# Pneumatic two-jaw parallel gripper

## Who it is for
Builders of pick-and-place units for small parts. Their nests stand at many angles, and each angle now needs its own adapter plate. They want one small gripper, supplied with fingers, that is set to the nest on the machine.

## What it must do
- Move both jaws together, 3 mm each, in 0.02 s.
- Grip with 45 N per finger at 6 bar. Supply is 3 to 8 bar.
- Hold 0.45 kg at a friction of 0.1 with a safety factor of 2.
- Grip a rib 5 to 7 mm thick and 6 mm long, centred 30 mm ahead of the gripper's body. The rib must not slip out forwards.
- Fit the nest, which leaves 42 mm ahead of the body on one side of the rib and 35 mm on the other.
- Let the jaw direction be set to any angle about the long axis, from the front, with fingers, mounting and hoses in place. It must then hold 2 N·m.
- Let the customer's 4 mm switches detect both end positions at every jaw angle.

## Limits
- With fingers and air fittings, jaws parallel to the mounting face: 90 mm long, 62 mm wide when open, 42 mm high, 210 g.
- Clean, dry indoor cell; air filtered to 10 microns.
- 10 million cycles with regular greasing.
- The host's circuit guards against loss of air.

## Interfaces
- Host: two M4 screws 26.5 mm apart; two 3 mm dowels, also 26.5 mm apart, 5.8 mm behind them.
- Air: M3 ports for 3 mm tube fittings, opposite the mounting face.
- Switch holders: two M3 screws 6 mm apart on each narrow side.

## Business
- 1,000 a year, at a making cost of 220 euros.
- One-off tooling up to 5,000 euros.
- The maker is a precision machine shop working from bar and sheet. It cannot grind bores under 3 mm.

---

## What the long fingers ask for

The rib lies about 30 mm ahead of the body, so I rate the grip at 31 mm. The force there also tilts each jaw in its guide, and guide friction takes part of the grip. At 8 bar I expect about 70 N per finger, which is the strength case. I check the long finger with that force 36 mm ahead of the body.

Holding 0.45 kg needs 4.4 N of friction. Two fingers at 45 N and a friction of 0.1 give 9 N, a factor of 2.0. There is nothing to spare, so the force has to be right at the tool point.

## Turning the jaws while the hoses stay put

| Layout | Result |
|---|---|
| Two pistons lying across, one per jaw | No wedge needed, but the cylinders and their ports turn with the jaws |
| One piston along the axis, head bolted on a hole circle | Ports stay, but the head sets only in steps |
| One piston along the axis, head clamped on a round flange | Ports stay, any angle |

I take the third. The drive housing ends in a 14 mm neck and a flange of about 19 mm. Two steel segments behind the flange pinch it against the floor of the head's pilot bore. Four M2 screws at 0.25 N·m give about 625 N each (torque / 0.2d). Roughly half of their sum, 1,300 N, reaches the flange; the rest bears on ledges in the head. Two friction faces at 0.15 and a radius of 8.6 mm hold 2 × 0.15 × 1,300 × 8.6 = 3.4 N·m.

The screws stand 9.25 mm from the middle plane and the fingers reach only 6.2 mm, so a key passes with the fingers on. Their counterbores end only 0.1 mm ahead of the T-slot's corners and could break through. Before release the screws' seats must move 0.4 mm forward, which leaves 0.5 mm of wall there and 1.6 mm of thread in the segments. Rod and piston turn with the head.

## Bore and wedge angle

The M4 holes leave 22.2 mm between them. A 16 mm bore keeps 3.1 mm of wall to each; a 20 mm bore would keep 1.1 mm. With a 4 mm tail, 16 mm gives 188 mm² × 0.6 MPa = 113 N closing. With the 6 mm rod it gives 104 N opening.

A wedge turns this through 90 degrees and couples the jaws. I allow 10 N for seals, 6 N for the wedge's pads and a friction of 0.1. At 30° each jaw gets (113 − 16) / 2 / tan(30° + 5.7°) = 67 N. Thrust on the slot takes 5 N. Tilt divides the rest by 1 + 2 × 0.1 × 37 / 29.4 = 1.25, which leaves about 50 N. Fully open, the lug has drawn back and the guide is shorter: 1 + 2 × 0.1 × 42.4 / 26.3 = 1.32 leaves about 47 N.

| Wedge angle | Piston stroke | Force at the tool point, fully open |
|---|---|---|
| 25° | 6.6 mm | about 58 N |
| **30°** | **5.4 mm** | **about 47 N** |
| 33° | 4.8 mm | about 42 N |
| 40° | 3.7 mm | about 32 N |

The piston's stroke is (3 + 0.1) / tan(30°) = 5.4 mm; the 0.1 mm makes up the wedge's play. 33° would save about 0.6 mm each in cylinder, switch room and head, and even a 7 mm rib is held with each jaw only 1.3 mm open, but 42 N at full opening would miss the target by 3 N. 25° would lengthen all three by about 1.3 mm each. A 12 mm bore at 30° gives only about 22 N at full opening.

## Two jaws in one short slot

Guide length decides the tilt friction. Each jaw is therefore L-shaped: a 7 mm block at the outer end and a leg that runs past the wedge to the other side. In a 37 mm head this guides each jaw over about 29 mm closed and 26 mm open.

The wedge's two lugs slant in opposite senses and try to twist it about the rod. Ground pads at its ends bear that on the jaws' legs. Jaws and wedge are case-hardened for the 10 million cycles and run greased in a hard-anodised T-slot.

## Getting seals past the holes

All seals enter from the rear, so, apart from two grooves, the bore only widens that way: 16, 16.8, 18 and 19 mm, with 20° lead-ins to the 16 and 18 mm seats. The front port opens into a groove at the cylinder's floor, ahead of the piston seal. The rear port opens through a 1.1 mm hole into the 16.8 mm mouth, where the piston seal is still slack as it goes in.

One stroke takes 1.01 cm³ × 7 = 7 cm³ of free air. In 0.02 s that is 21 l/min; a 1.1 mm hole passes roughly 60 l/min at 6 bar.

## Seeing the piston at any angle

A flag would turn out of the switches' sight with the head, so the target is a round disc on the piston's tail. Its 2.2 mm rim stands at 19.5 to 21.7 mm behind the seam closed and 24.9 to 27.1 mm open, in view of four side windows.

## Fingers for this rib

One finger reaches 37.3 mm ahead of the body and ends in a 1.1 mm lip in front of the rib. The other stops at 33.4 mm, inside the nest's 35 mm. Their recessed faces stand 4.4 mm apart closed and, less the wedge's play, 10.4 mm open. The long blade is thinnest at 2.0 × 9.4 mm: 70 N × 7 mm / 6.3 mm³ = 78 MPa. With 1.5 for the notch's corners that is 117 MPa; even annealed, 420 endures about 250 MPa, so the blade holds.

Brackets carry the fingers, so a new rib needs only new fingers. Each finger has 0.15 mm of play in its groove and is aligned on a sample part before its screws are tightened.

## Pieces for a shop with bar, sheet and jigs

Casting dies for the housings would break the 5,000 euro tooling limit, so every own part is cut from stock.

| Piece | Material | Process and what it asks |
|---|---|---|
| Drive housing | 7075-T6 | Milled, then bores and spigot turned; hard anodised, sealed bores cut 0.025 mm oversize |
| Head housing | 7075-T6 | Milled; one cutter finishes slot floor and lips; hard anodised |
| Piston with rod | Stainless 303 | Turned; flats milled; pin, rod and tail ground |
| Rod bush | Phosphor bronze | Turned, pressed in |
| Bore plug | Brass C360 | Turned |
| Switching disc | 11SMnPb30 | Turned, zinc plated |
| Wedge, base jaws | 16MnCr5 | Milled, case-hardened, ground |
| Clamp segments | 42CrMo4 | Laser cut, tapped, tempered |
| Rear plate, jaw cover | DC01, 1.21 mm | Laser cut, countersunk |
| Finger brackets | 7075-T6 | Milled |
| Fingers | Stainless 420 | Milled |

Solid dowels between jaw and bracket would need ground holes after hardening. At the shop's smallest, 3 mm, only 1 mm of steel would remain to the M3 thread. Spring pins of 2 mm sit in plain drilled holes, leave 1.5 mm and cost less.

Bought parts are four nitrile O-rings, a DIN 472 circlip, four spring pins, 20 screws, a type label and two M3 swivel elbows for 3 mm tube. There is no wiring; the customer's switches bring their own.

## Order of assembly and service

1. Rod seal, bush, piston with its seal, plug with its seals and the circlip go in from the rear.
2. Jaws and wedge are stacked in a nest and pushed into the head's slot together. Drawn open, the wedge's hub dips into the head and holds all three.
3. Clamp segments go behind the flange, the head goes over them, and the clamp screws follow.
4. The wedge is screwed to the rod from the front, and the cover closes the slot.
5. Disc, rear plate, label and elbows follow, then brackets and fingers.

For regreasing, the brackets come off with two screws each and the spring pins stay in the jaws.

## Check against the brief

| Target | Verdict |
|---|---|
| 3 mm per jaw, together | Coupled by the wedge; 3.1 mm nominal, less up to 0.1 mm of play in the wedge, leaves 3 mm; to be measured |
| 0.02 s | To be tested |
| 45 N per finger | About 47 N at full opening and 50 N nearly closed, if friction stays at 0.1; both openings to be tested |
| 0.45 kg, factor 2 | 2 × 47 × 0.1 / 4.4 = 2.1 at full opening, about 2.3 nearly closed, both at 6 bar; the measured grip must confirm both. At 3 bar about 20 N per finger gives only 0.9: the buyer must say whether the full load is ever held below 6 bar; if so, it must drop to 0.2 kg at 3 bar |
| 3 to 8 bar | To be tested, leaks included |
| Rib held, nest cleared | Met: 4.4 to 10.4 mm opening for a 5 to 7 mm rib, with a 1.1 mm lip in front of it; 37.3 and 33.4 mm reach in 42 and 35 mm of room |
| Any angle, set from the front | Open: with the elbows swung aside the head turns to any angle, but only if the host's plate ends at the seam |
| Holds 2 N·m | To be tested; 3.4 N·m estimated |
| Both ends detected at every angle | To be tested with the switches; the round disc shows them the same rim at every angle |
| 90 × 62 × 42 mm | Met: 83.1 × 56.2 × about 37 mm |
| 210 g | To be weighed; about 190 g estimated |
| 10 million cycles | To be tested |
| Host, air and switch interfaces | Met: M4 and 3 mm dowel holes each 26.5 mm apart, 13.4 − 7.6 = 5.8 mm between the pairs; M3 ports opposite the mounting face; M3 threads 6 mm apart on each narrow side |
| 220 euros | Not costed; stock material, drilled pin holes and bought elbows serve it |
| 5,000 euros of tooling | Not costed; only jigs and an assembly nest are needed |

Trade-offs I accept:
- Air alone holds the grip; there is no spring.
- The slot has no wipers, which suits a clean cell only.
- Turned from its basic position, the head reaches beyond the mounting face, so the host's plate must end at the seam. The buyer must confirm this before release.
- The switch-holder threads leave 0.9 mm of wall to the pressurised plug seat and must not be drilled deeper.

design.py (build123d, millimetres) builds the pieces and their assembly, and ends with product, the parts list, where each made piece names the folder of its shop programs. Its other words: bodies: what moves as one, the first standing still; joins: how the copies of a body hold; joints: a tree, each at 0 in the pose drawn; after: joints that move first; holds_by: the pair that keeps a setting, or hand, or load; lifted: off the floor for this move; flexible: thin and springy; stops: copies that meet at the end of a range; loops: pins that close a linkage; order: each copy with the way it comes from, and how far; show: about six seconds of the product at work; stands: false if it is held, hung or bolted down; mounted: what a wall, door or bench holds; along: threaded on before the wire is fixed; part_of: the larger machine; yearly: how many are made in a year; spec: the ratings, loads, sizes and flows of such a product; drives: what moves each axis; tools: tool points with their payload; tolerances: datums, sizes and fits that matter, by piece. Part 1 of 2:

FILE: design.py
"""Pneumatic two-jaw parallel gripper, size 16, with its finger brackets and fingers.

x runs along the piston toward the rear plate, from the seam between head and drive; the jaws travel along y.
Milled pieces are built about the piston's axis (their x axis), turned pieces about their z axis.
"""
from math import cos, radians, sin, sqrt, tan

from build123d import *


# ---- the whole
HEIGHT = 25
JAW_STROKE, WEDGE_ANGLE = 3, 30  # the angle is taken from the piston's axis
JAW_TRAVEL = JAW_STROKE + 0.1  # nominal; makes up the wedge's play
PISTON_STROKE = JAW_TRAVEL / tan(radians(WEDGE_ANGLE))
EDGE = 0.3
FINE_EDGE = 0.2
COAT = 0.025  # by which hard anodising closes a bore or slot; fits are cut this much wider
LEAD_SLOPE = tan(radians(20))  # ISO 3601-2, of each lead-in that squeezes an O-ring
SHEET = 1.21  # 18 gauge stock
CUTTER_R, FINE_CUTTER_R = 0.762, 0.381  # the stock bull nose mills' corners
DRILL_POINT, JIG_DRILL_POINT = 140, 118
M1_6, M2, M2_5, M3 = 1.6, 2, 2.5, 3
M1_6_CLEAR, M2_CLEAR, M2_5_CLEAR, M3_CLEAR = 2, 2.4, 2.9, 3.4  # ISO 273
SUNK_HEAD_D, SUNK_HEAD_HEIGHT, SUNK_SCREW_LENGTH = 3, 0.96, 4  # DIN 965 M1.6
COUNTERSINK_D = M1_6 + 2 * SUNK_HEAD_HEIGHT
PITCH = {M1_6: 0.35, M2: 0.4, M2_5: 0.45, M3: 0.5}  # ISO 261, coarse

# ---- drive housing
DRIVE_LENGTH, DRIVE_WIDTH = 27.6, 32
SEAM = 0.1  # the head is clamped on the spigot's flange, and stands this far off the drive's face
MOUNT_X, MOUNT_PITCH, MOUNT_D = 7.6, 26.5, 4.3  # clearance for M4
MOUNT_POCKET_WIDTH, MOUNT_POCKET_DEPTH = 8.4, 5.2
SIDE_HOLE_X, SIDE_HOLE_PITCH, SIDE_COUNTERSINK = 13.4, 6, 3.3  # M3, for sensor holders
SIDE_THREAD, SIDE_DRILL = 4.5, 5.8  # to the drill's shoulder; its point stops short of the plug's seat, which is under pressure
LOCATING_D, LOCATING_DEPTH = 3, 4  # H7 for ISO 2338 dowels of the host
WINDOW_X, WINDOW_HEIGHT = 17.3, 20
RIB_HEIGHT, RIB_X = 6, 23
WINDOW_END_Y = 12.8  # centre of each window's round end
PASSAGE_X, PASSAGE_HEIGHT = 19.1, 15.8  # through each window a 4 mm switch, 26 degrees aslant, looks squarely at the disc's rim
DISC_ROOM_D = 21.6
FRONT_PORT, REAR_PORT = (4.2, 0), (12.5, 5)  # M3 air ports
PORT_THREAD, PORT_DEPTH = 3.25, 4  # flat-bottomed
ORIFICE_X, ORIFICE_D = 12.7, 1.1  # from the rear port into the cylinder's mouth, where the piston's seal is still slack
LABEL_X, LABEL_LENGTH, LABEL_WIDTH, LABEL_DEPTH = 20.9, 19.4, 7.6, 0.2
BORE, BORE_X, BORE_END, MOUTH_D = 16, 2.5, 11.2, 16.8  # H8 once anodised
RUN_OUT_D, RUN_OUT_X, RUN_OUT_WIDTH = 18.4, 2.7, 1.1  # the groove by the cylinder's floor, which the front port opens into
PLUG_D, PLUG_X, PLUG_LENGTH, PLUG_LEAD_X = 18, 13.6, 3.2, 15.8
CLIP_BORE, CLIP_GROOVE_D, CLIP_GROOVE_WIDTH, CLIP_THICKNESS = 19, 20, 1.1, 1  # DIN 472; the plug's seal passes this bore and groove untouched
CLIP_X = PLUG_X + PLUG_LENGTH
BUSH_D, BUSH_LENGTH, BUSH_X = 10, 3.4, -1
ROD_SEAT_D, ROD_HOLE_D = 8.5, 6.2
NECK_D, NECK_R, NECK_LENGTH, FLANGE_D, SPIGOT_LENGTH = 14, 0.5, 2.5, 19, 4.2
PILOT_PLAY = 0.03  # of the flange in the head, both anodised
PLATE_WIDTH, PLATE_HEIGHT, PLATE_CORNER = 31.8, 24.4, 0.6
PLATE_SCREW_PITCH = (16, 19)
PLATE_THREAD, PLATE_DRILL = 3.4, 4.2  # M1.6
M2_THREAD, M2_DRILL = 4.6, 5.4  # depths of blind M2 holes

# ---- piston and seals
PRESS = 0.03  # of the rod bush
ROD_D, TAIL_D = 6, 4
ROD_PLAY = 0.04
PISTON_PLAY, PLUG_PLAY = 0.12, 0.05  # in the anodised bores
PISTON_BOSS_D, SKIRT_X, PISTON_SEAL_X = 12, (3.1, 6.6), 4.8
PISTON_REAR = PLUG_X - PISTON_STROKE
BIG_CORD, BIG_GROOVE_WIDTH, BIG_GROOVE_DEPTH = 1.5, 2, 1.25  # piston and rod seals
SMALL_CORD, SMALL_GROOVE_WIDTH, SMALL_GROOVE_DEPTH = 1, 1.5, 0.8  # plug and tail seals
PLUG_SEAL_AT = 1.5  # both grooves' middle, from the plug's inner face
SHANK_LEAD = 0.8  # length of the lead-ins on rod and tail
NOSE_D, NOSE_LENGTH = 5.4, 1.2
KEY_WIDTH, KEY_DEPTH, KEY_PLAY = 4.6, 1, 0.1  # the nose's two flats, in the wedge's slot
PIN_D, PIN_LENGTH, PIN_PLAY = 4, 1.5, 0.02  # the nose's ground pin centres the wedge, and with it the grip
NOSE_THREAD, NOSE_DRILL = 5.1, 6.1  # M2.5
TAIL_X = 18.6
DISC_D, DISC_THICKNESS, DISC_HUB_D, DISC_HUB = 21, 2.2, 8, 2.2
DISC_SEAT, DISC_WEB, DISC_BORE_D = 1.3, 1, 4.4

# ---- head housing
HEAD_LENGTH, HEAD_WIDTH = 17, 37
BEVEL = 3.1
BEVEL_CORNER, BEVEL_CORNER_ANGLE = 0.7, 30  # facets on the bevels' ends
REAR_CHAMFER, REAR_CHAMFER_ANGLE = 3.3, 30
SLOT_FLOOR, SLOT_DEPTH, SLOT_WIDTH, SLOT_NECK = 5.2, 7.2, 14, 8  # T-slot
CLAMP_PITCH = (12.4, 18.5)
CLAMP_BORE_D = 4.5
CLAMP_SEAT = 12.5
SEAT_PITCH, SEAT_WIDTH, SEAT_DEPTH = 27, 4, 1.6  # accessory seats
CLAMP_POCKET, CLAMP_POCKET_Z, CLAMP_POCKET_R = (18.6, 5.8), 8.6, 2.5  # one for each segment
LEDGE, CLAMP_RELIEF = 0.9, 0.2  # the segment's heel bears on a ledge, level with the flange; the floor under its screws lies lower
HEAD_HOLE_D = 12.5  # the wedge's hub dips into this hole when the jaws open
SEGMENT_THICKNESS, SEGMENT_PLAY = 2.28, 0.2
SEGMENT_R = NECK_D / 2 + NECK_R + SEGMENT_PLAY
COVER_SCREW_PITCH, COVER_EAR, COVER_LENGTH, COVER_PLAY = 11.8, 6, 23, 0.3

# ---- wedge and base jaws
GUIDE_PLAY = 0.05  # in the anodised T-slot; each pair of jaws is ground to suit its own head
GUIDE_TOLERANCE = 0.03  # plus or minus, of the T-slot's floor and lips; one cutter finishes both in one set-up
JAW_BAR, JAW_WIDTH = SLOT_DEPTH - COAT - GUIDE_PLAY, SLOT_WIDTH - COAT - GUIDE_PLAY
LUG_PLAY, PAD_PLAY = 0.03, 0.03
WEDGE_X, WEDGE_LENGTH, WEDGE_WIDTH, WEDGE_THICKNESS = -9.85, 4.2, 18, 6
HUB_WIDTH, PAD_WIDTH = 6.6, 2.4
PIN_BORE_DEPTH, PIN_MOUTH_D = 1.7, 4.4
LUG_LENGTH, LUG_SPAN, LUG_CHAMFER = 2.3, 9.8, 0.3
LUG_X = WEDGE_X - LUG_LENGTH / 2
GROOVE_WIDTH, GROOVE_Z = 4, 5.3  # the lug's top stays short of the groove's unground corners
JAW_END, JAW_BLOCK, JAW_LEG_END, JAW_LEG_Z = 19, 7, 11.5, 3.2
JAW_FRONT, JAW_STEM, JAW_ROOT_R, JAW_FILLET = 16.8, 6.4, 2.5, FINE_CUTTER_R
JAW_THREAD = 6  # M3
DOWEL_D, DOWEL_LENGTH, DOWEL_PITCH, DOWEL_IN_JAW = 2, 6, 8, 4.2  # ISO 13337 spring pins in H12 holes, which need no grinding after hardening
DOWEL_WALL, DOWEL_SLIT, DOWEL_TIP_D = 0.2, 0.2, 1.8
DOWEL_PLAY, DOWEL_HOLE_DEPTH = 0.03, 2.3  # the bracket's holes are wider, so that the pins stay in the jaw when it is taken off
DOWEL_X = -(SLOT_FLOOR + SLOT_DEPTH / 2)

# ---- finger brackets
BRACKET_THICKNESS, BRACKET_CHAMFER, BRACKET_R = 16, 1.7, CUTTER_R
BRACKET_REAR, BRACKET_INNER_STEP, BRACKET_OUTER_STEP, BRACKET_FRONT = -4.4, -17.6, -24, -32
BRACKET_OUTER, BRACKET_MIDDLE, BRACKET_INNER = 25, 16.3, 9.7
SCREW_X, SCREW_PITCH, TIP_SCREW_X = -8.2, 6, -28
SCREW_BORE_D, SCREW_BORE_DEPTH = 6.4, 3.1
ROW_X = [SCREW_X - k * SCREW_PITCH for k in range(3)]

# ---- fingers
FINGER_INNER, FINGER_SEAT, FINGER_THICKNESS, FINGER_REAR, FINGER_CHAMFER = 1.1, 11, 12.5, -17.8, 0.8
FINGER_THREAD, FINGER_DRILL = 6.9, 8  # M3
FINGER_PLAY = 0.15  # in the bracket's groove; both widths are milled
BLADE_THICKNESS, BLADE_CHAMFER, BLADE_R = 9.4, 0.4, CUTTER_R
RELIEF_X, RELIEF_Y = -41.4, 2.2
LONG_TIP, LONG_OUTER, LONG_PAD_X = -54.3, 5.3, -51.1
NOTCH_X, NOTCH_Y = (-52.1, -45.7), 4.2
SHORT_TIP, SHORT_OUTER, SHORT_BEAD_X, SHORT_BEAD_Y = -50.4, 4.9, -47.9, 5.3
LONG_NOTCHES = [(LONG_PAD_X, RELIEF_X, RELIEF_Y, -1), (*NOTCH_X, NOTCH_Y, 1)]
SHORT_NOTCHES = [(SHORT_TIP - 2 * BLADE_R, RELIEF_X, RELIEF_Y, -1), (SHORT_BEAD_X, BRACKET_FRONT, SHORT_OUTER, 1)]

# ---- push-in elbows, M3 for 3 mm tube
ELBOW_THREAD, ELBOW_WASHER, ELBOW_HEX, ELBOW_HEX_TOP, ELBOW_BASE_D = 2.5, 0.5, 5.5, 4, 6.1
ELBOW_AXIS, ELBOW_REACH, ELBOW_KNEE_D, ELBOW_COLLAR_D, ELBOW_SLEEVE_D = 8.3, 12.6, 4.6, 5.5, 6.2
ELBOW_SLEEVE, ELBOW_TAPER, ELBOW_RIB, ELBOW_RIB_OUT = (4.6, 10), 1.8, 1.1, 2.8
ELBOW_RING, RELEASE_OVAL, RELEASE_THICKNESS, TUBE_D = 0.5, (7.8, 6.2), 1.5, 3.1
ELBOW_WAY_D, ELBOW_PIN_D, ELBOW_PIN_TOP, ELBOW_PLAY = 1.2, 3, 6.5, 0.06
RELEASE_DISH_D, RELEASE_DISH = 4.8, 0.1
RELEASE_D, RELEASE_SLEEVE = 4.2, 2
FRONT_ELBOW_TURN, REAR_ELBOW_TURN, RELEASE_TURNS = 7, -5, (0, 55)
WASHER_SQUEEZE = 0.1

# ---- screws and circlip
CAP_HEADS = {M2: (3.8, 1.5), M3: (5.5, 2.5)}  # ISO 4762: head and key
BUTTON_D, BUTTON_HEIGHT, BUTTON_TOP_D, BUTTON_KEY = 4.7, 1.4, 1.9, 1.5  # ISO 7380 M2.5
SOCKET_D, SOCKET_DEPTH, SOCKET_LOBE_PITCH, SOCKET_LOBE_D = 1.48, 0.5, 1.6, 0.54  # ISO 10664 size 5
CLIP_WIDTH, CLIP_OFFSET, CLIP_GAP, CLIP_EYE_D, CLIP_EYES = 1.8, 0.4, 4, 2, (7.4, 6.5)


def across(x):
    """The plane square to the piston's axis at x, looking to the rear; its sketch axes are y and z."""
    return Plane.YZ.offset(x)


def facing_front(x):
    """The same plane, looking toward the fingers."""
    return Plane((x, 0, 0), x_dir=(0, 1, 0), z_dir=(-1, 0, 0))


def facing_side(y, side=1):
    """The plane at y whose normal is side * y; its first sketch axis is x."""
    return Plane((0, y, 0), x_dir=(1, 0, 0), z_dir=(0, side, 0))


def drilled(d, depth, thread_d=0, thread_depth=0, point=DRILL_POINT):
    """A blind hole down from z = 0, ending in the drill's point; its thread is plain, at the major diameter."""
    mouth = [(thread_d / 2, 0), (thread_d / 2, -thread_depth), (d / 2, -thread_depth)] if thread_d else [(d / 2, 0)]
    with BuildPart(mode=Mode.PRIVATE) as hole:
        with BuildSketch(Plane.XZ):
            Polygon((0, 0), (0, -depth - d / 2 / tan(radians(point / 2))), (d / 2, -depth), *mouth[::-1], align=None)
        revolve(axis=Axis.Z)
    return hole.part


def tapped(d, thread_depth, drill_depth, point=DRILL_POINT):
    return drilled(d - PITCH[d], drill_depth, d, thread_depth, point)


def circles_at(part, axis, position, diameter):
    """The round edges of that diameter which lie at that position along the axis."""
    edges = part.edges().filter_by(GeomType.CIRCLE).filter_by_position(axis, position - 0.01, position + 0.01)
    return edges.filter_by(lambda edge: abs(2 * edge.radius - diameter) < 0.005)


def bore_steps(*steps):
    """The corners (x, radius) of bores along the piston's axis. Each step: its diameter, from x, to x, and the chamfer at its mouth."""
    return [corner for d, start, end, lead in steps for corner in ((start, d / 2), (end - lead, d / 2), (end, d / 2 + lead))[:3 if lead else 2]]


ROD_WAY = bore_steps((ROD_SEAT_D + COAT, BUSH_X - BIG_GROOVE_WIDTH, BUSH_X, EDGE), (BUSH_D, BUSH_X, BORE_X, EDGE))
CYLINDER = bore_steps((BORE + COAT, BORE_X, BORE_END, 0), (MOUTH_D, BORE_END + (MOUTH_D - BORE - COAT) / 2 / LEAD_SLOPE, PLUG_X, 0),
                      (PLUG_D + COAT, PLUG_X, PLUG_LEAD_X, 0), (CLIP_BORE, PLUG_LEAD_X + (CLIP_BORE - PLUG_D - COAT) / 2 / LEAD_SLOPE, PASSAGE_X, EDGE))
SPIGOT_D = FLANGE_D - COAT - PILOT_PLAY


def make_drive_housing():
    top, window = HEIGHT / 2, (WINDOW_HEIGHT - RIB_HEIGHT) / 2
    with BuildPart() as housing:
        with BuildSketch(across(SEAM)) as outline:
            Rectangle(DRIVE_WIDTH, HEIGHT)
            chamfer(outline.vertices(), EDGE)
        extrude(amount=DRIVE_LENGTH - SEAM)
        ends = housing.faces().filter_by(Axis.X)
        chamfer(ends.edges(), FINE_EDGE)

        # spigot that the head is clamped on
        with BuildSketch(across(SEAM)):
            Circle(NECK_D / 2)
        extrude(amount=-NECK_LENGTH - SEAM)
        with BuildSketch(across(-NECK_LENGTH)):
            Circle(SPIGOT_D / 2)
        extrude(amount=NECK_LENGTH - SPIGOT_LENGTH)
        chamfer(circles_at(housing, Axis.X, -SPIGOT_LENGTH, SPIGOT_D), EDGE)
        fillet(circles_at(housing, Axis.X, SEAM, NECK_D) + circles_at(housing, Axis.X, -NECK_LENGTH, NECK_D), NECK_R)

        # rod passage, seal seat, bush seat, cylinder, plug seat, circlip's bore and the switching disc's room; then the two grooves
        with BuildSketch():
            Polygon((-SPIGOT_LENGTH, 0), *bore_steps((ROD_HOLE_D, -SPIGOT_LENGTH, BUSH_X - BIG_GROOVE_WIDTH, 0)), *ROD_WAY, *CYLINDER,
                    *bore_steps((DISC_ROOM_D, PASSAGE_X, DRIVE_LENGTH, 0)), (DRIVE_LENGTH, 0), align=None)
        revolve(axis=Axis.X, mode=Mode.SUBTRACT)
        for d, x, width in [(RUN_OUT_D, RUN_OUT_X, RUN_OUT_WIDTH), (CLIP_GROOVE_D, CLIP_X, CLIP_GROOVE_WIDTH)]:
            with BuildSketch(across(x)):
                Circle(d / 2)
            extrude(amount=width, mode=Mode.SUBTRACT)

        # four sensor windows, the passages between them, and the lowered ribs
        with BuildSketch(across(WINDOW_X)):
            with GridLocations(DRIVE_WIDTH, RIB_HEIGHT + window, 2, 2):
                SlotCenterToCenter(DRIVE_WIDTH - 2 * WINDOW_END_Y, window)
        extrude(amount=DRIVE_LENGTH, mode=Mode.SUBTRACT)
        with BuildSketch(across(PASSAGE_X)):
            Rectangle(DRIVE_WIDTH, PASSAGE_HEIGHT)
            Rectangle(DRIVE_WIDTH, RIB_HEIGHT, mode=Mode.SUBTRACT)
        extrude(amount=DRIVE_LENGTH, mode=Mode.SUBTRACT)
        with BuildSketch(across(RIB_X)):
            Rectangle(DRIVE_WIDTH, RIB_HEIGHT)
        extrude(amount=DRIVE_LENGTH, mode=Mode.SUBTRACT)
        with Locations(across(DRIVE_LENGTH)), GridLocations(*PLATE_SCREW_PITCH, 2, 2):
            add(tapped(M1_6, PLATE_THREAD, PLATE_DRILL), mode=Mode.SUBTRACT)

        # mounting holes in their open pockets
        with BuildSketch(Plane.XY.offset(top)):
            with Locations((MOUNT_X, 0)), GridLocations(0, DRIVE_WIDTH, 1, 2):
                SlotCenterToCenter(DRIVE_WIDTH - MOUNT_PITCH, MOUNT_POCKET_WIDTH, rotation=90)
        extrude(amount=-MOUNT_POCKET_DEPTH, mode=Mode.SUBTRACT)
        with Locations((MOUNT_X, 0, top)), GridLocations(0, MOUNT_PITCH, 1, 2):
            Hole(MOUNT_D / 2, HEIGHT)
        with Locations(Location((SIDE_HOLE_X, 0, -top), (180, 0, 0))), GridLocations(0, MOUNT_PITCH, 1, 2):
            add(drilled(LOCATING_D, LOCATING_DEPTH), mode=Mode.SUBTRACT)

        # air ports
        with Locations((*FRONT_PORT, top), (*REAR_PORT, top)):
            CounterBoreHole((M3 - PITCH[M3]) / 2, M3 / 2, PORT_THREAD, PORT_DEPTH)
        with Locations((ORIFICE_X, REAR_PORT[1], top)):
            Hole(ORIFICE_D / 2, top)

        # threads for the sensor holders, and the type plate's recess
        for side in (1, -1):
            with Locations(facing_side(side * DRIVE_WIDTH / 2, side)), Locations((SIDE_HOLE_X, 0)), GridLocations(0, SIDE_HOLE_PITCH, 1, 2):
                add(tapped(M3, SIDE_THREAD, SIDE_DRILL, JIG_DRILL_POINT), mode=Mode.SUBTRACT)
                CounterSinkHole(M3 / 2, SIDE_COUNTERSINK / 2, SIDE_THREAD, counter_sink_angle=90)
        with BuildSketch(Plane.XY.offset(top)):
            with Locations((LABEL_X, 0)):
                SlotOverall(LABEL_LENGTH, LABEL_WIDTH, rotation=90)
        extrude(amount=-LABEL_DEPTH, mode=Mode.SUBTRACT)
    return housing.part


def make_rear_plate():
    with BuildPart() as plate:
        with BuildSketch():
            RectangleRounded(PLATE_WIDTH, PLATE_HEIGHT, PLATE_CORNER)
        extrude(amount=SHEET)
        with Locations((0, 0, SHEET)), GridLocations(*PLATE_SCREW_PITCH, 2, 2):
            CounterSinkHole(M1_6_CLEAR / 2, COUNTERSINK_D / 2, counter_sink_angle=90)
    return plate.part


def make_head_housing():
    top, end = HEIGHT / 2, HEAD_WIDTH / 2
    with BuildPart() as head:
        with BuildSketch(across(0)) as outline:
            Rectangle(HEAD_WIDTH, HEIGHT)
            chamfer(outline.vertices(), EDGE)
        extrude(amount=-HEAD_LENGTH)

        # bevels along the front, chamfers at the rear corners, and the seam's broken edges
        with BuildSketch(Plane.XZ):
            Polygon((0, top - FINE_EDGE), (-FINE_EDGE, top), (BEVEL - HEAD_LENGTH, top), (-HEAD_LENGTH, top - BEVEL), (-HEAD_LENGTH, 0), (0, 0), align=None)
            mirror(about=Plane.XZ)
        extrude(amount=HEAD_WIDTH, both=True, mode=Mode.INTERSECT)
        for side in (1, -1):
            lean = radians(REAR_CHAMFER_ANGLE)
            split(bisect_by=Plane((0, side * (end - REAR_CHAMFER), 0), z_dir=(cos(lean), side * sin(lean), 0)), keep=Keep.BOTTOM)
            for up in (1, -1):
                lean = radians(BEVEL_CORNER_ANGLE)
                normal = (-sin(lean), side * cos(lean) / sqrt(2), up * cos(lean) / sqrt(2))
                split(bisect_by=Plane((BEVEL - HEAD_LENGTH, side * (end - BEVEL_CORNER), up * top), z_dir=normal), keep=Keep.BOTTOM)

        # pilot bore, whose floor bears on the spigot's flange, and the hole for rod and wedge
        with Locations(across(0)):
            CounterBoreHole(HEAD_HOLE_D / 2, (FLANGE_D + COAT) / 2, SPIGOT_LENGTH, SLOT_FLOOR)

        # pockets for the clamp segments, relieved inside their ledges
        with BuildSketch(across(0)):
            with GridLocations(0, 2 * CLAMP_POCKET_Z, 1, 2):
                RectangleRounded(*CLAMP_POCKET, CLAMP_POCKET_R)
        extrude(amount=-NECK_LENGTH, mode=Mode.SUBTRACT)
        with BuildSketch(across(-NECK_LENGTH)):
            with GridLocations(0, 2 * CLAMP_POCKET_Z - LEDGE, 1, 2):
                SlotOverall(CLAMP_POCKET[0] - FINE_EDGE, CLAMP_POCKET[1] - LEDGE)
        extrude(amount=-CLAMP_RELIEF, mode=Mode.SUBTRACT)
        chamfer(head.faces().sort_by(Axis.X)[-1].inner_wires()[0].edges(), EDGE)

        # T-slot, with a lead-in at each end
        with BuildSketch(Plane.XZ):
            with Locations((-SLOT_FLOOR, 0)):
                Rectangle(SLOT_DEPTH, SLOT_WIDTH, align=(Align.MAX, Align.CENTER))
                Rectangle(HEAD_LENGTH, SLOT_NECK, align=(Align.MAX, Align.CENTER))
        extrude(amount=HEAD_WIDTH, both=True, mode=Mode.SUBTRACT)
        ends = head.edges(Select.LAST).filter_by(lambda edge: abs(edge.center().Y) > end - 0.01 and edge.center().X > 0.01 - HEAD_LENGTH)
        chamfer(ends.filter_by_position(Axis.Z, -SLOT_WIDTH / 2 - 0.01, SLOT_WIDTH / 2 + 0.01), EDGE)

        # clamp screws, accessory seats and the cover's recess
        with Locations(facing_front(-HEAD_LENGTH)), GridLocations(*CLAMP_PITCH, 2, 2):
            CounterBoreHole(M2_CLEAR / 2, CLAMP_BORE_D / 2, HEAD_LENGTH - CLAMP_SEAT, HEAD_LENGTH)
        with BuildSketch(facing_front(-HEAD_LENGTH)):
            with GridLocations(SEAT_PITCH, HEIGHT, 2, 2):
                SlotCenterToCenter(HEIGHT - CLAMP_PITCH[1], SEAT_WIDTH, rotation=90)
        extrude(amount=-SEAT_DEPTH, mode=Mode.SUBTRACT)
        with Locations(facing_front(SEAT_DEPTH - HEAD_LENGTH)), GridLocations(SEAT_PITCH, CLAMP_PITCH[1], 2, 2):
            add(tapped(M2, M2_THREAD, M2_DRILL), mode=Mode.SUBTRACT)
        with BuildSketch(facing_front(-HEAD_LENGTH)):
            SlotCenterToCenter(COVER_SCREW_PITCH, COVER_EAR, rotation=90)
        extrude(amount=-SHEET, mode=Mode.SUBTRACT)
        with Locations(facing_front(-HEAD_LENGTH)), GridLocations(0, COVER_SCREW_PITCH, 1, 2):
            Hole(M1_6 / 2, HEAD_LENGTH - SLOT_FLOOR - SLOT_DEPTH)
    return head.part


def make_clamp_segment():
    # Its toe pinches the spigot's flange against the pilot bore's floor, its heel bears on the ledge: the screws' force closes within one cheek of the head
    with BuildPart() as segment:
        with BuildSketch():
            with Locations((0, CLAMP_POCKET_Z)):
                RectangleRounded(*(size - 2 * SEGMENT_PLAY for size in CLAMP_POCKET), CLAMP_POCKET_R - SEGMENT_PLAY)
            Circle(SEGMENT_R, mode=Mode.SUBTRACT)
        extrude(amount=SEGMENT_THICKNESS)
        with Locations((0, CLAMP_PITCH[1] / 2)), GridLocations(CLAMP_PITCH[0], 0, 2, 1):
            Hole(M2 / 2)
    return segment.part


def make_jaw_cover():
    # Closes the T-slot between the jaws
    with BuildPart() as cover:
        with BuildSketch():
            RectangleRounded(COVER_LENGTH, SLOT_NECK - 2 * COVER_PLAY, PLATE_CORNER)
            SlotCenterToCenter(COVER_SCREW_PITCH, COVER_EAR - 2 * COVER_PLAY, rotation=90)
        extrude(amount=SHEET)
        with Locations((0, 0, SHEET)), GridLocations(0, COVER_SCREW_PITCH, 1, 2):
            CounterSinkHole(M1_6_CLEAR / 2, COUNTERSINK_D / 2, counter_sink_angle=90)
    return cover.part


NOSE_X = WEDGE_X - KEY_DEPTH


def make_piston():
    # Centring pin, keyed nose, rod, piston and tail in one piece; the raised bosses end the stroke and let the air in
    tip, pin, rod, skirt, tail = NOSE_X - PIN_LENGTH, PIN_D - PIN_PLAY, ROD_D - ROD_PLAY, BORE - PISTON_PLAY, TAIL_D - ROD_PLAY
    steps = [(pin, tip, NOSE_X), (NOSE_D, NOSE_X, BORE_X), (PISTON_BOSS_D, BORE_X, PISTON_REAR), (skirt, *SKIRT_X)]
    with BuildPart() as piston:
        with BuildSketch(Plane.XZ):
            for d, start, end in steps:
                with Locations((0, start)):
                    Rectangle(d / 2, end - start, align=Align.MIN)
            start = NOSE_X + NOSE_LENGTH
            Polygon((0, start), (NOSE_D / 2, start), (rod / 2, start + SHANK_LEAD), (rod / 2, BORE_X), (0, BORE_X), align=None)
            Polygon((0, PISTON_REAR), (tail / 2, PISTON_REAR), (tail / 2, TAIL_X - SHANK_LEAD), (tail / 2 - SHANK_LEAD * LEAD_SLOPE, TAIL_X), (0, TAIL_X), align=None)
            with Locations((BORE / 2, PISTON_SEAL_X)):
                Rectangle(2 * BIG_GROOVE_DEPTH, BIG_GROOVE_WIDTH, mode=Mode.SUBTRACT)
        revolve(axis=Axis.Z)
        chamfer(circles_at(piston, Axis.Z, tip, pin), EDGE)
        for z in SKIRT_X:
            chamfer(circles_at(piston, Axis.Z, z, skirt), FINE_EDGE)
        with BuildSketch(Plane.XY.offset(NOSE_X)):
            Rectangle(ROD_D, ROD_D)
            Rectangle(ROD_D, KEY_WIDTH - KEY_PLAY, mode=Mode.SUBTRACT)
        extrude(amount=NOSE_LENGTH, mode=Mode.SUBTRACT)
        with Locations(Location((0, 0, tip), (180, 0, 0))):
            add(tapped(M2_5, NOSE_THREAD, NOSE_DRILL), mode=Mode.SUBTRACT)
        with Locations((0, 0, TAIL_X)):
            add(tapped(M2, M2_THREAD, M2_DRILL), mode=Mode.SUBTRACT)
    return piston.part


def make_rod_bush():
    # Guides the rod and closes the rod seal's seat
    with BuildPart() as bush:
        with BuildSketch():
            Circle((BUSH_D + PRESS) / 2)
            Circle(ROD_D / 2, mode=Mode.SUBTRACT)
        extrude(amount=BUSH_LENGTH)
        chamfer(circles_at(bush, Axis.Z, 0, BUSH_D + PRESS) + circles_at(bush, Axis.Z, BUSH_LENGTH, ROD_D), EDGE)
    return bush.part


def make_bore_plug():
    # Closes the cylinder, and guides and seals the rod's tail
    with BuildPart() as plug:
        with BuildSketch(Plane.XZ):
            with Locations((TAIL_D / 2, 0)):
                Rectangle((PLUG_D - PLUG_PLAY - TAIL_D) / 2, PLUG_LENGTH, align=Align.MIN)
            with Locations((TAIL_D / 2, PLUG_SEAL_AT), (PLUG_D / 2, PLUG_SEAL_AT)):
                Rectangle(2 * SMALL_GROOVE_DEPTH, SMALL_GROOVE_WIDTH, mode=Mode.SUBTRACT)
        revolve(axis=Axis.Z)
        chamfer(circles_at(plug, Axis.Z, 0, PLUG_D - PLUG_PLAY), FINE_EDGE)
        chamfer(circles_at(plug, Axis.Z, 0, TAIL_D), EDGE)
    return plug.part


def make_switching_disc():
    # The target of the proximity switches; at both ends of the stroke its rim stands in the side windows
    with BuildPart() as disc:
        with BuildSketch(Plane.XY.offset(DISC_HUB)):
            Circle(DISC_D / 2)
        extrude(amount=DISC_THICKNESS)
        chamfer(disc.edges().filter_by(GeomType.CIRCLE), FINE_EDGE)
        with BuildSketch():
            Circle(DISC_HUB_D / 2)
        extrude(amount=DISC_HUB)
        with Locations(Rot(180, 0, 0)):
            CounterBoreHole(M2_CLEAR / 2, TAIL_D / 2, DISC_SEAT)
        with Locations((0, 0, DISC_HUB + DISC_THICKNESS)):
            Hole(DISC_BORE_D / 2, DISC_HUB + DISC_THICKNESS - DISC_SEAT - DISC_WEB)
        chamfer(circles_at(disc, Axis.Z, 0, TAIL_D) + circles_at(disc, Axis.Z, 0, DISC_HUB_D), EDGE)
    return disc.part


SLANT = radians(WEDGE_ANGLE)
SLANT_SECTION = Plane((LUG_X, 0, 0), x_dir=(sin(SLANT), cos(SLANT), 0), z_dir=(cos(SLANT), -sin(SLANT), 0))  # square to the far jaw's groove


def make_wedge():
    # A bar, centred and keyed on the rod's nose, with a slanted lug for each jaw. The lugs try to twist it: ground pads at its ends bear that on the jaws' legs
    with BuildPart() as wedge:
        with BuildSketch(SLANT_SECTION) as lug:
            Rectangle(GROOVE_WIDTH - LUG_PLAY, LUG_SPAN / 2, align=(Align.CENTER, Align.MIN))
            chamfer(lug.vertices().group_by(Axis.Y)[-1], LUG_CHAMFER)
        extrude(amount=HUB_WIDTH, both=True)
        with Locations((LUG_X, 0, 0)):
            Box(LUG_LENGTH, HUB_WIDTH, 2 * LUG_SPAN, mode=Mode.INTERSECT)
        add(wedge.part, rotation=(180, 0, 0))

        # hub with the slot for the nose's flats
        with BuildSketch(across(WEDGE_X)):
            Rectangle(HUB_WIDTH, WEDGE_THICKNESS)
        extrude(amount=-KEY_DEPTH)
        with BuildSketch(across(WEDGE_X)):
            Rectangle(HUB_WIDTH, KEY_WIDTH)
        extrude(amount=-KEY_DEPTH, mode=Mode.SUBTRACT)
        chamfer(wedge.edges().filter_by(Axis.Y).group_by(Axis.X)[-1].sort_by_distance((WEDGE_X, 0, 0))[:2], EDGE)

        # bar with its pads
        with BuildSketch(across(NOSE_X)) as bar:
            Rectangle(WEDGE_WIDTH, 2 * JAW_LEG_Z - PAD_PLAY)
            chamfer(bar.vertices(), FINE_EDGE)
            Rectangle(WEDGE_WIDTH - 2 * PAD_WIDTH, LUG_SPAN, mode=Mode.SUBTRACT)
            Rectangle(WEDGE_WIDTH - 2 * PAD_WIDTH, WEDGE_THICKNESS)
        extrude(amount=KEY_DEPTH - WEDGE_LENGTH)

        # seat for the nose's pin, and the screw's hole
        with Locations(across(NOSE_X)):
            CounterSinkHole(PIN_D / 2, PIN_MOUTH_D / 2, PIN_BORE_DEPTH, counter_sink_angle=118)
            Hole(M2_5_CLEAR / 2)
    return wedge.part


def make_base_jaw():
    # A T-section block that takes the bracket, and a long leg with the wedge's groove
    with BuildPart() as jaw:
        with BuildSketch(facing_side(JAW_END, -1)) as tee:
            with Locations((DOWEL_X, 0)):
                Rectangle(JAW_BAR, JAW_WIDTH)
                Rectangle(JAW_FRONT + DOWEL_X, JAW_STEM, align=(Align.MAX, Align.CENTER))
            fillet(tee.vertices().group_by(Axis.X)[1].sort_by(Axis.Y)[1:3], JAW_FILLET)
        extrude(amount=JAW_BLOCK)
        with BuildSketch(facing_side(JAW_END, -1)):
            with Locations((DOWEL_X, JAW_LEG_Z)):
                Rectangle(JAW_BAR, JAW_WIDTH / 2 - JAW_LEG_Z, align=(Align.CENTER, Align.MIN))
        extrude(amount=JAW_END + JAW_LEG_END)
        root = jaw.edges().filter_by(Axis.X).sort_by_distance((DOWEL_X, JAW_END - JAW_BLOCK, JAW_LEG_Z))[0]
        fillet(root, JAW_ROOT_R)
        with BuildSketch(SLANT_SECTION):
            with Locations((0, GROOVE_Z)):
                RectangleRounded(GROOVE_WIDTH, GROOVE_WIDTH, JAW_FILLET, align=(Align.CENTER, Align.MAX))
        extrude(amount=1.5 * SLOT_DEPTH, both=True, mode=Mode.SUBTRACT)

        # lead-ins for the T-slot: round the outer end and the leg's tip, and on the block's inner corner
        ends = jaw.faces().sort_by(Axis.Y)
        corner = jaw.edges().filter_by(Axis.X).sort_by_distance((DOWEL_X, JAW_END - JAW_BLOCK, -JAW_WIDTH / 2))[0]
        chamfer([*ends[-1].edges(), *ends[0].edges(), corner], EDGE)
        with Locations(facing_side(JAW_END)):
            with Locations(*[(x, 0) for x in ROW_X[:2]]):
                add(tapped(M3, JAW_THREAD, JAW_BLOCK + 1), mode=Mode.SUBTRACT)
            with Locations((DOWEL_X, 0)), GridLocations(0, DOWEL_PITCH, 1, 2):
                add(drilled(DOWEL_D, DOWEL_IN_JAW), mode=Mode.SUBTRACT)
        chamfer([edge for hole in jaw.faces().sort_by(Axis.Y)[-1].inner_wires() for edge in hole.edges()], EDGE)
    return jaw.part


def make_finger_bracket():
    with BuildPart() as bracket:
        with BuildSketch() as profile:
            Polygon((BRACKET_REAR, JAW_END), (BRACKET_REAR, BRACKET_OUTER), (BRACKET_OUTER_STEP, BRACKET_OUTER), (BRACKET_OUTER_STEP, BRACKET_MIDDLE),
                    (BRACKET_FRONT, BRACKET_MIDDLE), (BRACKET_FRONT, BRACKET_INNER), (BRACKET_INNER_STEP, BRACKET_INNER), (BRACKET_INNER_STEP, JAW_END), align=None)
            roots = [(BRACKET_OUTER_STEP, BRACKET_MIDDLE, 0), (BRACKET_INNER_STEP, JAW_END, 0)]
            fillet([profile.vertices().sort_by_distance(root)[0] for root in roots], BRACKET_R)
        extrude(amount=BRACKET_THICKNESS / 2, both=True)
        along_y = bracket.edges().filter_by(Axis.Y).group_by(Axis.X)
        chamfer(along_y[0] + along_y[-1], BRACKET_CHAMFER)

        # broken edges round the outer face and the forward step
        steps = bracket.faces().filter_by(Axis.Y).group_by(Axis.Y)
        chamfer(steps[-1].edges() + steps[1].edges().filter_by_position(Axis.X, BRACKET_FRONT - 1, BRACKET_OUTER_STEP - 2 * BRACKET_R), FINE_EDGE)

        # groove that locates the finger
        with BuildSketch(facing_side(FINGER_SEAT, -1)):
            with Locations((BRACKET_INNER_STEP, 0)):
                Rectangle(BRACKET_INNER_STEP - BRACKET_FRONT, FINGER_THICKNESS, align=(Align.MAX, Align.CENTER))
        extrude(amount=FINGER_SEAT - BRACKET_INNER, mode=Mode.SUBTRACT)
        chamfer(bracket.edges().filter_by(Axis.X).group_by(Axis.Y)[0].sort_by(Axis.Z)[1:3], EDGE)

        # three screws in a common slot, one in the forward step, and the jaw's dowels
        with BuildSketch(facing_side(BRACKET_OUTER)):
            with Locations((ROW_X[1], 0)):
                SlotCenterToCenter(2 * SCREW_PITCH, SCREW_BORE_D)
        extrude(amount=-SCREW_BORE_DEPTH, mode=Mode.SUBTRACT)
        with Locations(facing_side(BRACKET_OUTER)), Locations(*[(x, 0) for x in ROW_X]):
            Hole(M3_CLEAR / 2)
        with Locations(facing_side(BRACKET_MIDDLE)), Locations((TIP_SCREW_X, 0)):
            CounterBoreHole(M3_CLEAR / 2, SCREW_BORE_D / 2, SCREW_BORE_DEPTH)
        with Locations(facing_side(JAW_END, -1)), Locations((DOWEL_X, 0)), GridLocations(0, DOWEL_PITCH, 1, 2):
            add(drilled(DOWEL_D + DOWEL_PLAY, DOWEL_HOLE_DEPTH), mode=Mode.SUBTRACT)
        chamfer(circles_at(bracket, Axis.Y, JAW_END, DOWEL_D + DOWEL_PLAY), EDGE)
    return bracket.part


def finger(tip, outer, notches):
    """A block with a blade that ends at tip. Each notch: from x, to x, its floor's y, and the side that it opens to."""
    with BuildPart() as part:
        with BuildSketch(facing_side(FINGER_INNER, -1)) as block:
            with Locations((BRACKET_FRONT, 0)):
                Rectangle(FINGER_REAR - BRACKET_FRONT, FINGER_THICKNESS - FINGER_PLAY, align=(Align.MIN, Align.CENTER))
            chamfer(block.vertices().group_by(Axis.X)[0], FINGER_CHAMFER)
        extrude(amount=FINGER_INNER - FINGER_SEAT)
        with BuildSketch(across(BRACKET_FRONT)) as blade:
            with Locations((FINGER_INNER, 0)):
                Rectangle(outer - FINGER_INNER, BLADE_THICKNESS, align=(Align.MIN, Align.CENTER))
            chamfer(blade.vertices().group_by(Axis.X)[-1], BLADE_CHAMFER)
        extrude(amount=tip - BRACKET_FRONT)
        with BuildSketch():
            for start, end, floor, side in notches:
                with Locations(((start + end) / 2, floor + side * 2 * BLADE_R)):
                    RectangleRounded(end - start, 4 * BLADE_R, BLADE_R)
        extrude(amount=BLADE_THICKNESS, both=True, mode=Mode.SUBTRACT)

        # broken edges of the notches that end short of the block
        for flat in (1, -1):
            with BuildSketch(Plane.XY.offset(flat * BLADE_THICKNESS / 2)):
                for start, end, floor, side in notches:
                    if end < BRACKET_FRONT:
                        with Locations(((start + end) / 2, floor + side * 2 * BLADE_R)):
                            RectangleRounded(end - start + 2 * FINE_EDGE, 4 * BLADE_R + 2 * FINE_EDGE, BLADE_R + FINE_EDGE)
            extrude(amount=FINE_EDGE, dir=(0, 0, -flat), taper=45, mode=Mode.SUBTRACT)
        with Locations(facing_side(FINGER_SEAT)), Locations((ROW_X[2], 0), (TIP_SCREW_X, 0)):
            add(tapped(M3, FINGER_THREAD, FINGER_DRILL), mode=Mode.SUBTRACT)
    return part.part


def make_long_finger():
    return finger(LONG_TIP, LONG_OUTER, LONG_NOTCHES)


def make_short_finger():
    return finger(SHORT_TIP, SHORT_BEAD_Y, SHORT_NOTCHES)


# ---- bought parts

def make_type_plate():
    with BuildPart() as label:
        with BuildSketch():
            SlotOverall(LABEL_LENGTH - EDGE, LABEL_WIDTH - EDGE, rotation=90)
        extrude(amount=LABEL_DEPTH)
    return label.part


def make_elbow_stem():
    """Hexagon, M3 thread and the pin that the body swivels on."""
    with BuildPart() as stem:
        with BuildSketch(Plane.XY.offset(ELBOW_WASHER)):
            Circle(ELBOW_BASE_D / 2)
        extrude(amount=ELBOW_HEX_TOP - ELBOW_WASHER)
        chamfer(circles_at(stem, Axis.Z, ELBOW_HEX_TOP, ELBOW_BASE_D), FINE_EDGE)
        with BuildSketch():
            RegularPolygon(ELBOW_HEX / 2, 6, major_radius=False)
        extrude(amount=ELBOW_PIN_TOP, mode=Mode.INTERSECT)
        with BuildSketch(Plane.XY.offset(-ELBOW_THREAD)):
            Circle(M3 / 2)
        extrude(amount=ELBOW_THREAD + ELBOW_HEX_TOP)
        Cylinder(ELBOW_PIN_D / 2, ELBOW_PIN_TOP, align=(Align.CENTER, Align.CENTER, Align.MIN))
        Hole(ELBOW_WAY_D / 2)
    return stem.part


def make_elbow_washer():
    """Seals the port; drawn as thick as it is before the hexagon squeezes it."""
    with BuildPart() as washer:
        with BuildSketch():
            Circle(ELBOW_BASE_D / 2)
            Circle(M3 / 2, mode=Mode.SUBTRACT)
        extrude(amount=ELBOW_WASHER + WASHER_SQUEEZE)
    return washer.part


def make_elbow_body():
    """The ribbed knee; its mouth looks along -x."""
    knee, sleeve = ELBOW_KNEE_D / 2, ELBOW_SLEEVE_D / 2
    start, end = ELBOW_SLEEVE
    with BuildPart() as body:
        with BuildSketch(Plane.XZ) as rib:
            with Locations((ELBOW_RIB_OUT - EDGE, ELBOW_AXIS + ELBOW_RIB_OUT)):
                Rectangle(start + ELBOW_RIB_OUT, ELBOW_AXIS + ELBOW_RIB_OUT - ELBOW_HEX_TOP, align=Align.MAX)
            fillet(rib.vertices().group_by(Axis.X)[-1].sort_by(Axis.Y)[-1], knee)
        extrude(amount=ELBOW_RIB / 2, both=True)
        with BuildSketch(Plane.XZ) as upright:
            with Locations((0, ELBOW_HEX_TOP)):
                Rectangle(ELBOW_COLLAR_D / 2, ELBOW_AXIS - ELBOW_HEX_TOP - knee, align=Align.MIN)
                Rectangle(knee, ELBOW_AXIS - ELBOW_HEX_TOP + knee, align=Align.MIN)
            fillet(upright.vertices().group_by(Axis.Y)[-1].sort_by(Axis.X)[-1], knee - EDGE)
        revolve(axis=Axis.Z)
        with BuildSketch(Plane.XY.offset(ELBOW_AXIS)):
            Polygon((0, 0), (0, knee - 0.1), (EDGE - start, knee - 0.1), (-start, sleeve - EDGE), (-start - EDGE, sleeve), (ELBOW_TAPER - end, sleeve), (-end, sleeve - EDGE), (-end, 0), align=None)
        revolve(axis=Axis((0, 0, ELBOW_AXIS), (1, 0, 0)))
        with Locations(Rot(180, 0, 0)):
            Hole((ELBOW_PIN_D + ELBOW_PLAY) / 2, ELBOW_PIN_TOP)
            Hole(ELBOW_WAY_D / 2, ELBOW_AXIS + ELBOW_WAY_D / 2)
        with Locations(MOUTH):
            CounterBoreHole(ELBOW_WAY_D / 2 + 0.1, TUBE_D / 2, end - start, end + ELBOW_WAY_D / 2)
            Hole(RELEASE_D / 2 + EDGE, RELEASE_SLEEVE)
    return body.part


def make_elbow_ring():
    with BuildPart() as ring:
        with BuildSketch():
            Circle(ELBOW_SLEEVE_D / 2 - FINE_EDGE)
        extrude(amount=ELBOW_RING)
        Cylinder(RELEASE_D / 2 + EDGE, RELEASE_SLEEVE - ELBOW_RING, align=(Align.CENTER, Align.CENTER, Align.MAX))
        Hole(RELEASE_D / 2)
    return ring.part


def make_elbow_release():
    length = ELBOW_REACH - ELBOW_SLEEVE[1]
    with BuildPart() as release:
        with BuildSketch(Plane.XY.offset(length)):
            Ellipse(*(size / 2 for size in RELEASE_OVAL))
        extrude(amount=-RELEASE_THICKNESS)
        fillet(release.edges().filter_by(GeomType.ELLIPSE), EDGE)
        with BuildSketch(Plane.XY.offset(-RELEASE_SLEEVE)):
            Circle(RELEASE_D / 2)
        extrude(amount=length + RELEASE_SLEEVE)
        with BuildSketch(Plane.XY.offset(-RELEASE_SLEEVE)):
            Circle(RELEASE_D / 2 + EDGE)
        extrude(amount=ELBOW_RING)
        with Locations((0, 0, length)):
            Hole(RELEASE_DISH_D / 2, RELEASE_DISH)
        with Locations((0, 0, length - RELEASE_DISH)):
            CounterSinkHole(TUBE_D / 2, TUBE_D / 2 + FINE_EDGE, counter_sink_angle=90)
    return release.part


def make_cap_screw(d, length):
    """ISO 4762."""
    head_d, key = CAP_HEADS[d]
    with BuildPart() as screw:
        Cylinder(head_d / 2, d, align=(Align.CENTER, Align.CENTER, Align.MIN))
        Cylinder(d / 2, length, align=(Align.CENTER, Align.CENTER, Align.MAX))
        chamfer(circles_at(screw, Axis.Z, d, head_d) + circles_at(screw, Axis.Z, -length, d), d / 10)
        with BuildSketch(Plane.XY.offset(d)):
            RegularPolygon(key / 2, 6, major_radius=False)
        extrude(amount=-0.55 * d, mode=Mode.SUBTRACT)
    return screw.part


def make_button_screw(length):
    """ISO 7380 M2.5."""
    with BuildPart() as screw:
        with BuildSketch(Plane.XZ):
            with BuildLine():
                Polyline((BUTTON_TOP_D / 2, BUTTON_HEIGHT), (0, BUTTON_HEIGHT), (0, -length), (M2_5 / 2, -length), (M2_5 / 2, 0), (BUTTON_D / 2, 0), (BUTTON_D / 2, FINE_EDGE))
                RadiusArc((BUTTON_D / 2, FINE_EDGE), (BUTTON_TOP_D / 2, BUTTON_HEIGHT), -BUTTON_D / 2)
            make_face()
        revolve(axis=Axis.Z)
        chamfer(circles_at(screw, Axis.Z, -length, M2_5), EDGE)
        with BuildSketch(Plane.XY.offset(BUTTON_HEIGHT)):
            RegularPolygon(BUTTON_KEY / 2, 6, major_radius=False)
        extrude(amount=FINE_EDGE - BUTTON_HEIGHT, mode=Mode.SUBTRACT)
    return screw.part


def make_sunk_screw():
    """DIN 965 M1.6, with a T5 socket."""
    rim = (SUNK_HEAD_D - COUNTERSINK_D) / 2
    with BuildPart() as screw:
        with BuildSketch(Plane.XZ):
            Polygon((0, 0), (0, -SUNK_SCREW_LENGTH), (M1_6 / 2, -SUNK_SCREW_LENGTH), (M1_6 / 2, -SUNK_HEAD_HEIGHT), (SUNK_HEAD_D / 2, rim), (SUNK_HEAD_D / 2, 0), align=None)
        revolve(axis=Axis.Z)
        chamfer(circles_at(screw, Axis.Z, -SUNK_SCREW_LENGTH, M1_6), FINE_EDGE)
        with BuildSketch():
            Circle(SOCKET_D / 2)
            with PolarLocations(SOCKET_LOBE_PITCH / 2, 6):
                Circle(SOCKET_LOBE_D / 2, mode=Mode.SUBTRACT)
        extrude(amount=-SOCKET_DEPTH, mode=Mode.SUBTRACT)
    return screw.part


def make_dowel():
    """ISO 13337 spring pin, as it sits in its hole; free, it is 2.3 across."""
    outer, inner, tip = DOWEL_D / 2, DOWEL_D / 2 - DOWEL_WALL, DOWEL_TIP_D / 2
    with BuildPart() as dowel:
        with BuildSketch(Plane.XZ):
            Polygon((inner, 0), (tip, 0), (outer, EDGE), (outer, DOWEL_LENGTH - EDGE), (tip, DOWEL_LENGTH), (inner, DOWEL_LENGTH), align=None)
        revolve(axis=Axis.Z)
        Box(DOWEL_D, DOWEL_SLIT, DOWEL_LENGTH, align=(Align.MIN, Align.CENTER, Align.MIN), mode=Mode.SUBTRACT)
    return dowel.part


def make_o_ring(bore, cord):
    with BuildPart() as ring:
        Torus((bore + cord) / 2, cord / 2)
    return ring.part


def make_circlip():
    """DIN 472, 19 x 1, as it sits in its groove."""
    with BuildPart() as clip:
        with BuildSketch():
            Circle(CLIP_GROOVE_D / 2)
            with Locations((0, CLIP_OFFSET)):
                Circle(CLIP_GROOVE_D / 2 - CLIP_WIDTH, mode=Mode.SUBTRACT)
            with Locations((0, CLIP_EYES[1])), GridLocations(CLIP_EYES[0], 0, 2, 1):
                Circle(CLIP_EYE_D)
                Circle(CLIP_EYE_D / 2, mode=Mode.SUBTRACT)
            with Locations((0, CLIP_GROOVE_D / 2)):
                Rectangle(CLIP_GAP, CLIP_GROOVE_D, mode=Mode.SUBTRACT)
        extrude(amount=CLIP_THICKNESS)
    return clip.part


# ---- places

AXIS = Pos(0, 0, HEIGHT / 2)
FAR, NEAR = AXIS, AXIS * Rot(180, 0, 0)


def rearward(x, y=0, z=0):
    """A piece whose z looks to the rear."""
    return AXIS * Pos(0, y, z) * across(x).location


def forward(x, y=0, z=0):
    """A piece whose z looks toward the fingers."""
    return AXIS * Pos(0, y, z) * facing_front(x).location


def outward(x, y, z=0):
    """A piece on a jaw whose z looks away from the middle."""
    return Pos(x, 0, z) * facing_side(y).location


def corners(pitch):
    return [(a * pitch[0] / 2, b * pitch[1] / 2) for a in (-1, 1) for b in (-1, 1)]


def copies(name, count):
    return [f"{name}-{k + 1}" for k in range(count)]

PORTS = [Pos(*FRONT_PORT, HEIGHT), Pos(*REAR_PORT, HEIGHT)]
ELBOWS = [port * Rot(0, 0, turn) for port, turn in zip(PORTS, (FRONT_ELBOW_TURN, REAR_ELBOW_TURN))]
MOUTH = Pos(0, 0, ELBOW_AXIS) * facing_front(-ELBOW_SLEEVE[1]).location
ROW_SEAT, TIP_SEAT = BRACKET_OUTER - SCREW_BORE_DEPTH, BRACKET_MIDDLE - SCREW_BORE_DEPTH

if __name__ == "__main__":
    segment, jaw, bracket, dowel = make_clamp_segment(), make_base_jaw(), make_finger_bracket(), make_dowel()
    stem, washer, elbow, ring, release = make_elbow_stem(), make_elbow_washer(), make_elbow_body(), make_elbow_ring(), make_elbow_release()
    sunk_screw, clamp_screw, short_screw, long_screw = make_sunk_screw(), make_cap_screw(M2, 12), make_cap_screw(M3, 8), make_cap_screw(M3, 16)
    assembly = Compound(children=[
        AXIS * make_drive_housing(),  # Drive housing-1
        rearward(BUSH_X - BIG_GROOVE_WIDTH / 2) * make_o_ring(ROD_D, BIG_CORD),  # Rod seal-1
        rearward(BUSH_X) * make_rod_bush(),  # Rod bush-1
        rearward(0) * make_piston(),  # Piston-1
        rearward(PISTON_SEAL_X) * make_o_ring(BORE - 2 * BIG_CORD, BIG_CORD),  # Piston seal-1
        rearward(PLUG_X) * make_bore_plug(),  # Bore plug-1
        rearward(PLUG_X + PLUG_SEAL_AT) * make_o_ring(PLUG_D - 2 * SMALL_CORD, SMALL_CORD),  # Plug seal-1
        rearward(PLUG_X + PLUG_SEAL_AT) * make_o_ring(TAIL_D, SMALL_CORD),  # Tail seal-1
        rearward(CLIP_X) * make_circlip(),  # Circlip-1
        rearward(TAIL_X - DISC_SEAT) * make_switching_disc(),  # Switching disc-1
        rearward(TAIL_X + DISC_WEB) * make_cap_screw(M2, 5),  # Disc screw-1
        rearward(DRIVE_LENGTH) * make_rear_plate(),  # Rear plate-1
        *[rearward(DRIVE_LENGTH + SHEET, y, z) * sunk_screw for y, z in corners(PLATE_SCREW_PITCH)],  # Plate screw
        Pos(LABEL_X, 0, HEIGHT - LABEL_DEPTH) * make_type_plate(),  # Type plate-1
        *[port * stem for port in PORTS],  # Elbow stem
        *[port * washer for port in PORTS],  # Elbow washer
        *[place * elbow for place in ELBOWS],  # Elbow body
        *[place * MOUTH * ring for place in ELBOWS],  # Elbow ring
        *[place * MOUTH * Rot(0, 0, turn) * release for place, turn in zip(ELBOWS, RELEASE_TURNS)],  # Elbow release
        AXIS * make_head_housing(),  # Head housing-1
        *[rearward(-NECK_LENGTH) * Rot(0, 0, turn) * segment for turn in (0, 180)],  # Clamp segment
        *[forward(-CLAMP_SEAT, y, z) * clamp_screw for y, z in corners(CLAMP_PITCH)],  # Clamp screw
        AXIS * make_wedge(),  # Wedge-1
        forward(WEDGE_X - WEDGE_LENGTH) * make_button_screw(6),  # Wedge screw-1
        forward(SHEET - HEAD_LENGTH) * make_jaw_cover(),  # Jaw cover-1
        *[forward(-HEAD_LENGTH, 0, up * COVER_SCREW_PITCH / 2) * sunk_screw for up in (-1, 1)],  # Cover screw
        *[side * jaw for side in (NEAR, FAR)],  # Base jaw
        *[side * outward(DOWEL_X, JAW_END - DOWEL_IN_JAW, up * DOWEL_PITCH / 2) * dowel for side in (NEAR, FAR) for up in (-1, 1)],  # Dowel
        *[side * bracket for side in (NEAR, FAR)],  # Finger bracket
        *[side * outward(x, ROW_SEAT) * short_screw for side in (NEAR, FAR) for x in ROW_X[:2]],  # Bracket screw
        NEAR * make_long_finger(),  # Long finger-1
        FAR * make_short_finger(),  # Short finger-1
        *[side * outward(ROW_X[2], ROW_SEAT) * long_screw for side in (NEAR, FAR)],  # Finger screw
        *[side * outward(TIP_SCREW_X, TIP_SEAT) * short_screw for side in (NEAR, FAR)],  # Tip screw
    ])

MID = HEIGHT / 2
ELBOW = "push-in swivel elbow M3 for 3 mm tube, 10 bar"
SUNK_SCREW = {"bought": "DIN 965 M1.6x4 countersunk hexalobular screw", "material": "bolt steel 23MnB4", "finish": "blackened steel",
              "threads": [{"male": True, "d": M1_6, "pitch": PITCH[M1_6], "from": [0, 0, -SUNK_HEAD_HEIGHT], "to": [0, 0, -SUNK_SCREW_LENGTH]}]}
ANODISED = "#938f8f anodised aluminium"
ELBOWS_ASIDE = {"front swivel": 90, "rear swivel": -90}
GRIP = [{"move": {"piston": PISTON_STROKE}, "seconds": 0.6}, {"move": {"piston": 0}, "seconds": 0.6}]

product = {
    "name": "Pneumatic parallel gripper, size 16",
    "yearly": 1000,
    "pieces": {
        "Drive housing": {"folder": "drive_housing", "material": "aluminium 7075-T6", "finish": ANODISED},
        "Head housing": {"folder": "head_housing", "material": "aluminium 7075-T6", "finish": ANODISED},
        "Rear plate": {"folder": "rear_plate", "material": "steel DC01", "finish": "#66646a paint"},
        "Clamp segment": {"folder": "clamp_segment", "material": "alloy steel 42CrMo4", "finish": "blackened steel"},
        "Jaw cover": {"folder": "jaw_cover", "material": "steel DC01", "finish": "blackened steel"},
        "Piston": {"folder": "piston", "material": "stainless steel 303", "finish": "stainless steel"},
        "Rod bush": {"folder": "rod_bush", "material": "phosphor bronze", "finish": "bronze"},
        "Bore plug": {"folder": "bore_plug", "material": "brass C360", "finish": "brass"},
        "Switching disc": {"folder": "switching_disc", "material": "free-cutting steel 11SMnPb30", "finish": "zinc steel"},
        "Wedge": {"folder": "wedge", "material": "case-hardening steel 16MnCr5", "finish": "steel"},
        "Base jaw": {"folder": "base_jaw", "material": "case-hardening steel 16MnCr5", "finish": "blackened steel"},
        "Finger bracket": {"folder": "finger_bracket", "material": "aluminium 7075-T6", "finish": "aluminium"},
        "Long finger": {"folder": "long_finger", "material": "stainless steel 420", "finish": "stainless steel"},
        "Short finger": {"folder": "short_finger", "material": "stainless steel 420", "finish": "stainless steel"},
        "Piston seal": {"bought": "ORING 13x1.5", "material": "rubber NBR"},
        "Rod seal": {"bought": "ORING 6x1.5", "material": "rubber NBR"},
        "Plug seal": {"bought": "ORING 16x1", "material": "rubber NBR"},
        "Tail seal": {"bought": "ORING 4x1", "material": "rubber NBR"},
        "Circlip": {"bought": "DIN 472 19x1 internal circlip", "material": "spring steel", "finish": "blackened steel", "flexible": True},
        "Dowel": {"bought": "ISO 13337 2x6 slotted spring pin, light duty", "material": "spring steel", "finish": "blackened steel"},
        "Clamp screw": {"bought": "ISO4762 M2x12", "finish": "blackened steel"},
        "Disc screw": {"bought": "ISO4762 M2x5"},
        "Wedge screw": {"bought": "ISO7380 M2.5x6"},
        "Bracket screw": {"bought": "ISO4762 M3x8", "finish": "stainless steel"},
        "Tip screw": {"bought": "ISO4762 M3x8", "finish": "stainless steel"},
        "Finger screw": {"bought": "ISO4762 M3x16", "finish": "stainless steel"},
        "Plate screw": SUNK_SCREW,
        "Cover screw": SUNK_SCREW,
        "Type plate": {"bought": "self-adhesive type label 19 x 7.3", "material": "PET", "finish": "#1660dc plastic"},
        "Elbow stem": {"bought": ELBOW, "material": "brass C360", "finish": "nickel",
                       "threads": [{"male": True, "d": M3, "pitch": PITCH[M3], "from": [0, 0, 0], "to": [0, 0, -ELBOW_THREAD]}]},
        "Elbow washer": {"bought": ELBOW, "material": "rubber NBR", "finish": "black rubber"},
        "Elbow body": {"bought": ELBOW, "material": "PBT-GF30", "finish": "#17191e plastic"},
        "Elbow ring": {"bought": ELBOW, "material": "stainless steel 304", "finish": "stainless steel"},
        "Elbow release": {"bought": ELBOW, "material": "acetal (POM)", "finish": "#1c6fe0 plastic"},
    },
    "bodies": {
        "drive": ["Drive housing-1"],
        "head": ["Head housing-1", "Jaw cover-1", *copies("Cover screw", 2), *copies("Clamp segment", 2), *copies("Clamp screw", 4)],
        "piston": ["Piston-1", "Piston seal-1", "Switching disc-1", "Disc screw-1", "Wedge-1", "Wedge screw-1"],
        "near jaw": ["Base jaw-1", "Dowel-1", "Dowel-2", "Finger bracket-1", "Bracket screw-1", "Bracket screw-2", "Long finger-1", "Finger screw-1", "Tip screw-1"],
        "far jaw": ["Base jaw-2", "Dowel-3", "Dowel-4", "Finger bracket-2", "Bracket screw-3", "Bracket screw-4", "Short finger-1", "Finger screw-2", "Tip screw-2"],
        "front elbow": ["Elbow body-1", "Elbow ring-1", "Elbow release-1"],
        "rear elbow": ["Elbow body-2", "Elbow ring-2", "Elbow release-2"],
    },
    "joins": [
        ["Rod bush-1", "Drive housing-1", "press"],
        ["Circlip-1", "Drive housing-1", "snap"],  # drawn together with pliers and let go in its groove
        ["Type plate-1", "Drive housing-1", "glue"],
        *[[f"Elbow ring-{k}", f"Elbow body-{k}", "press"] for k in (1, 2)],
        *[[f"Dowel-{k + 1}", f"Base jaw-{k // 2 + 1}", "press"] for k in range(4)],  # spring pins, pressed to the floor of their holes; the bracket shuts them in
    ],
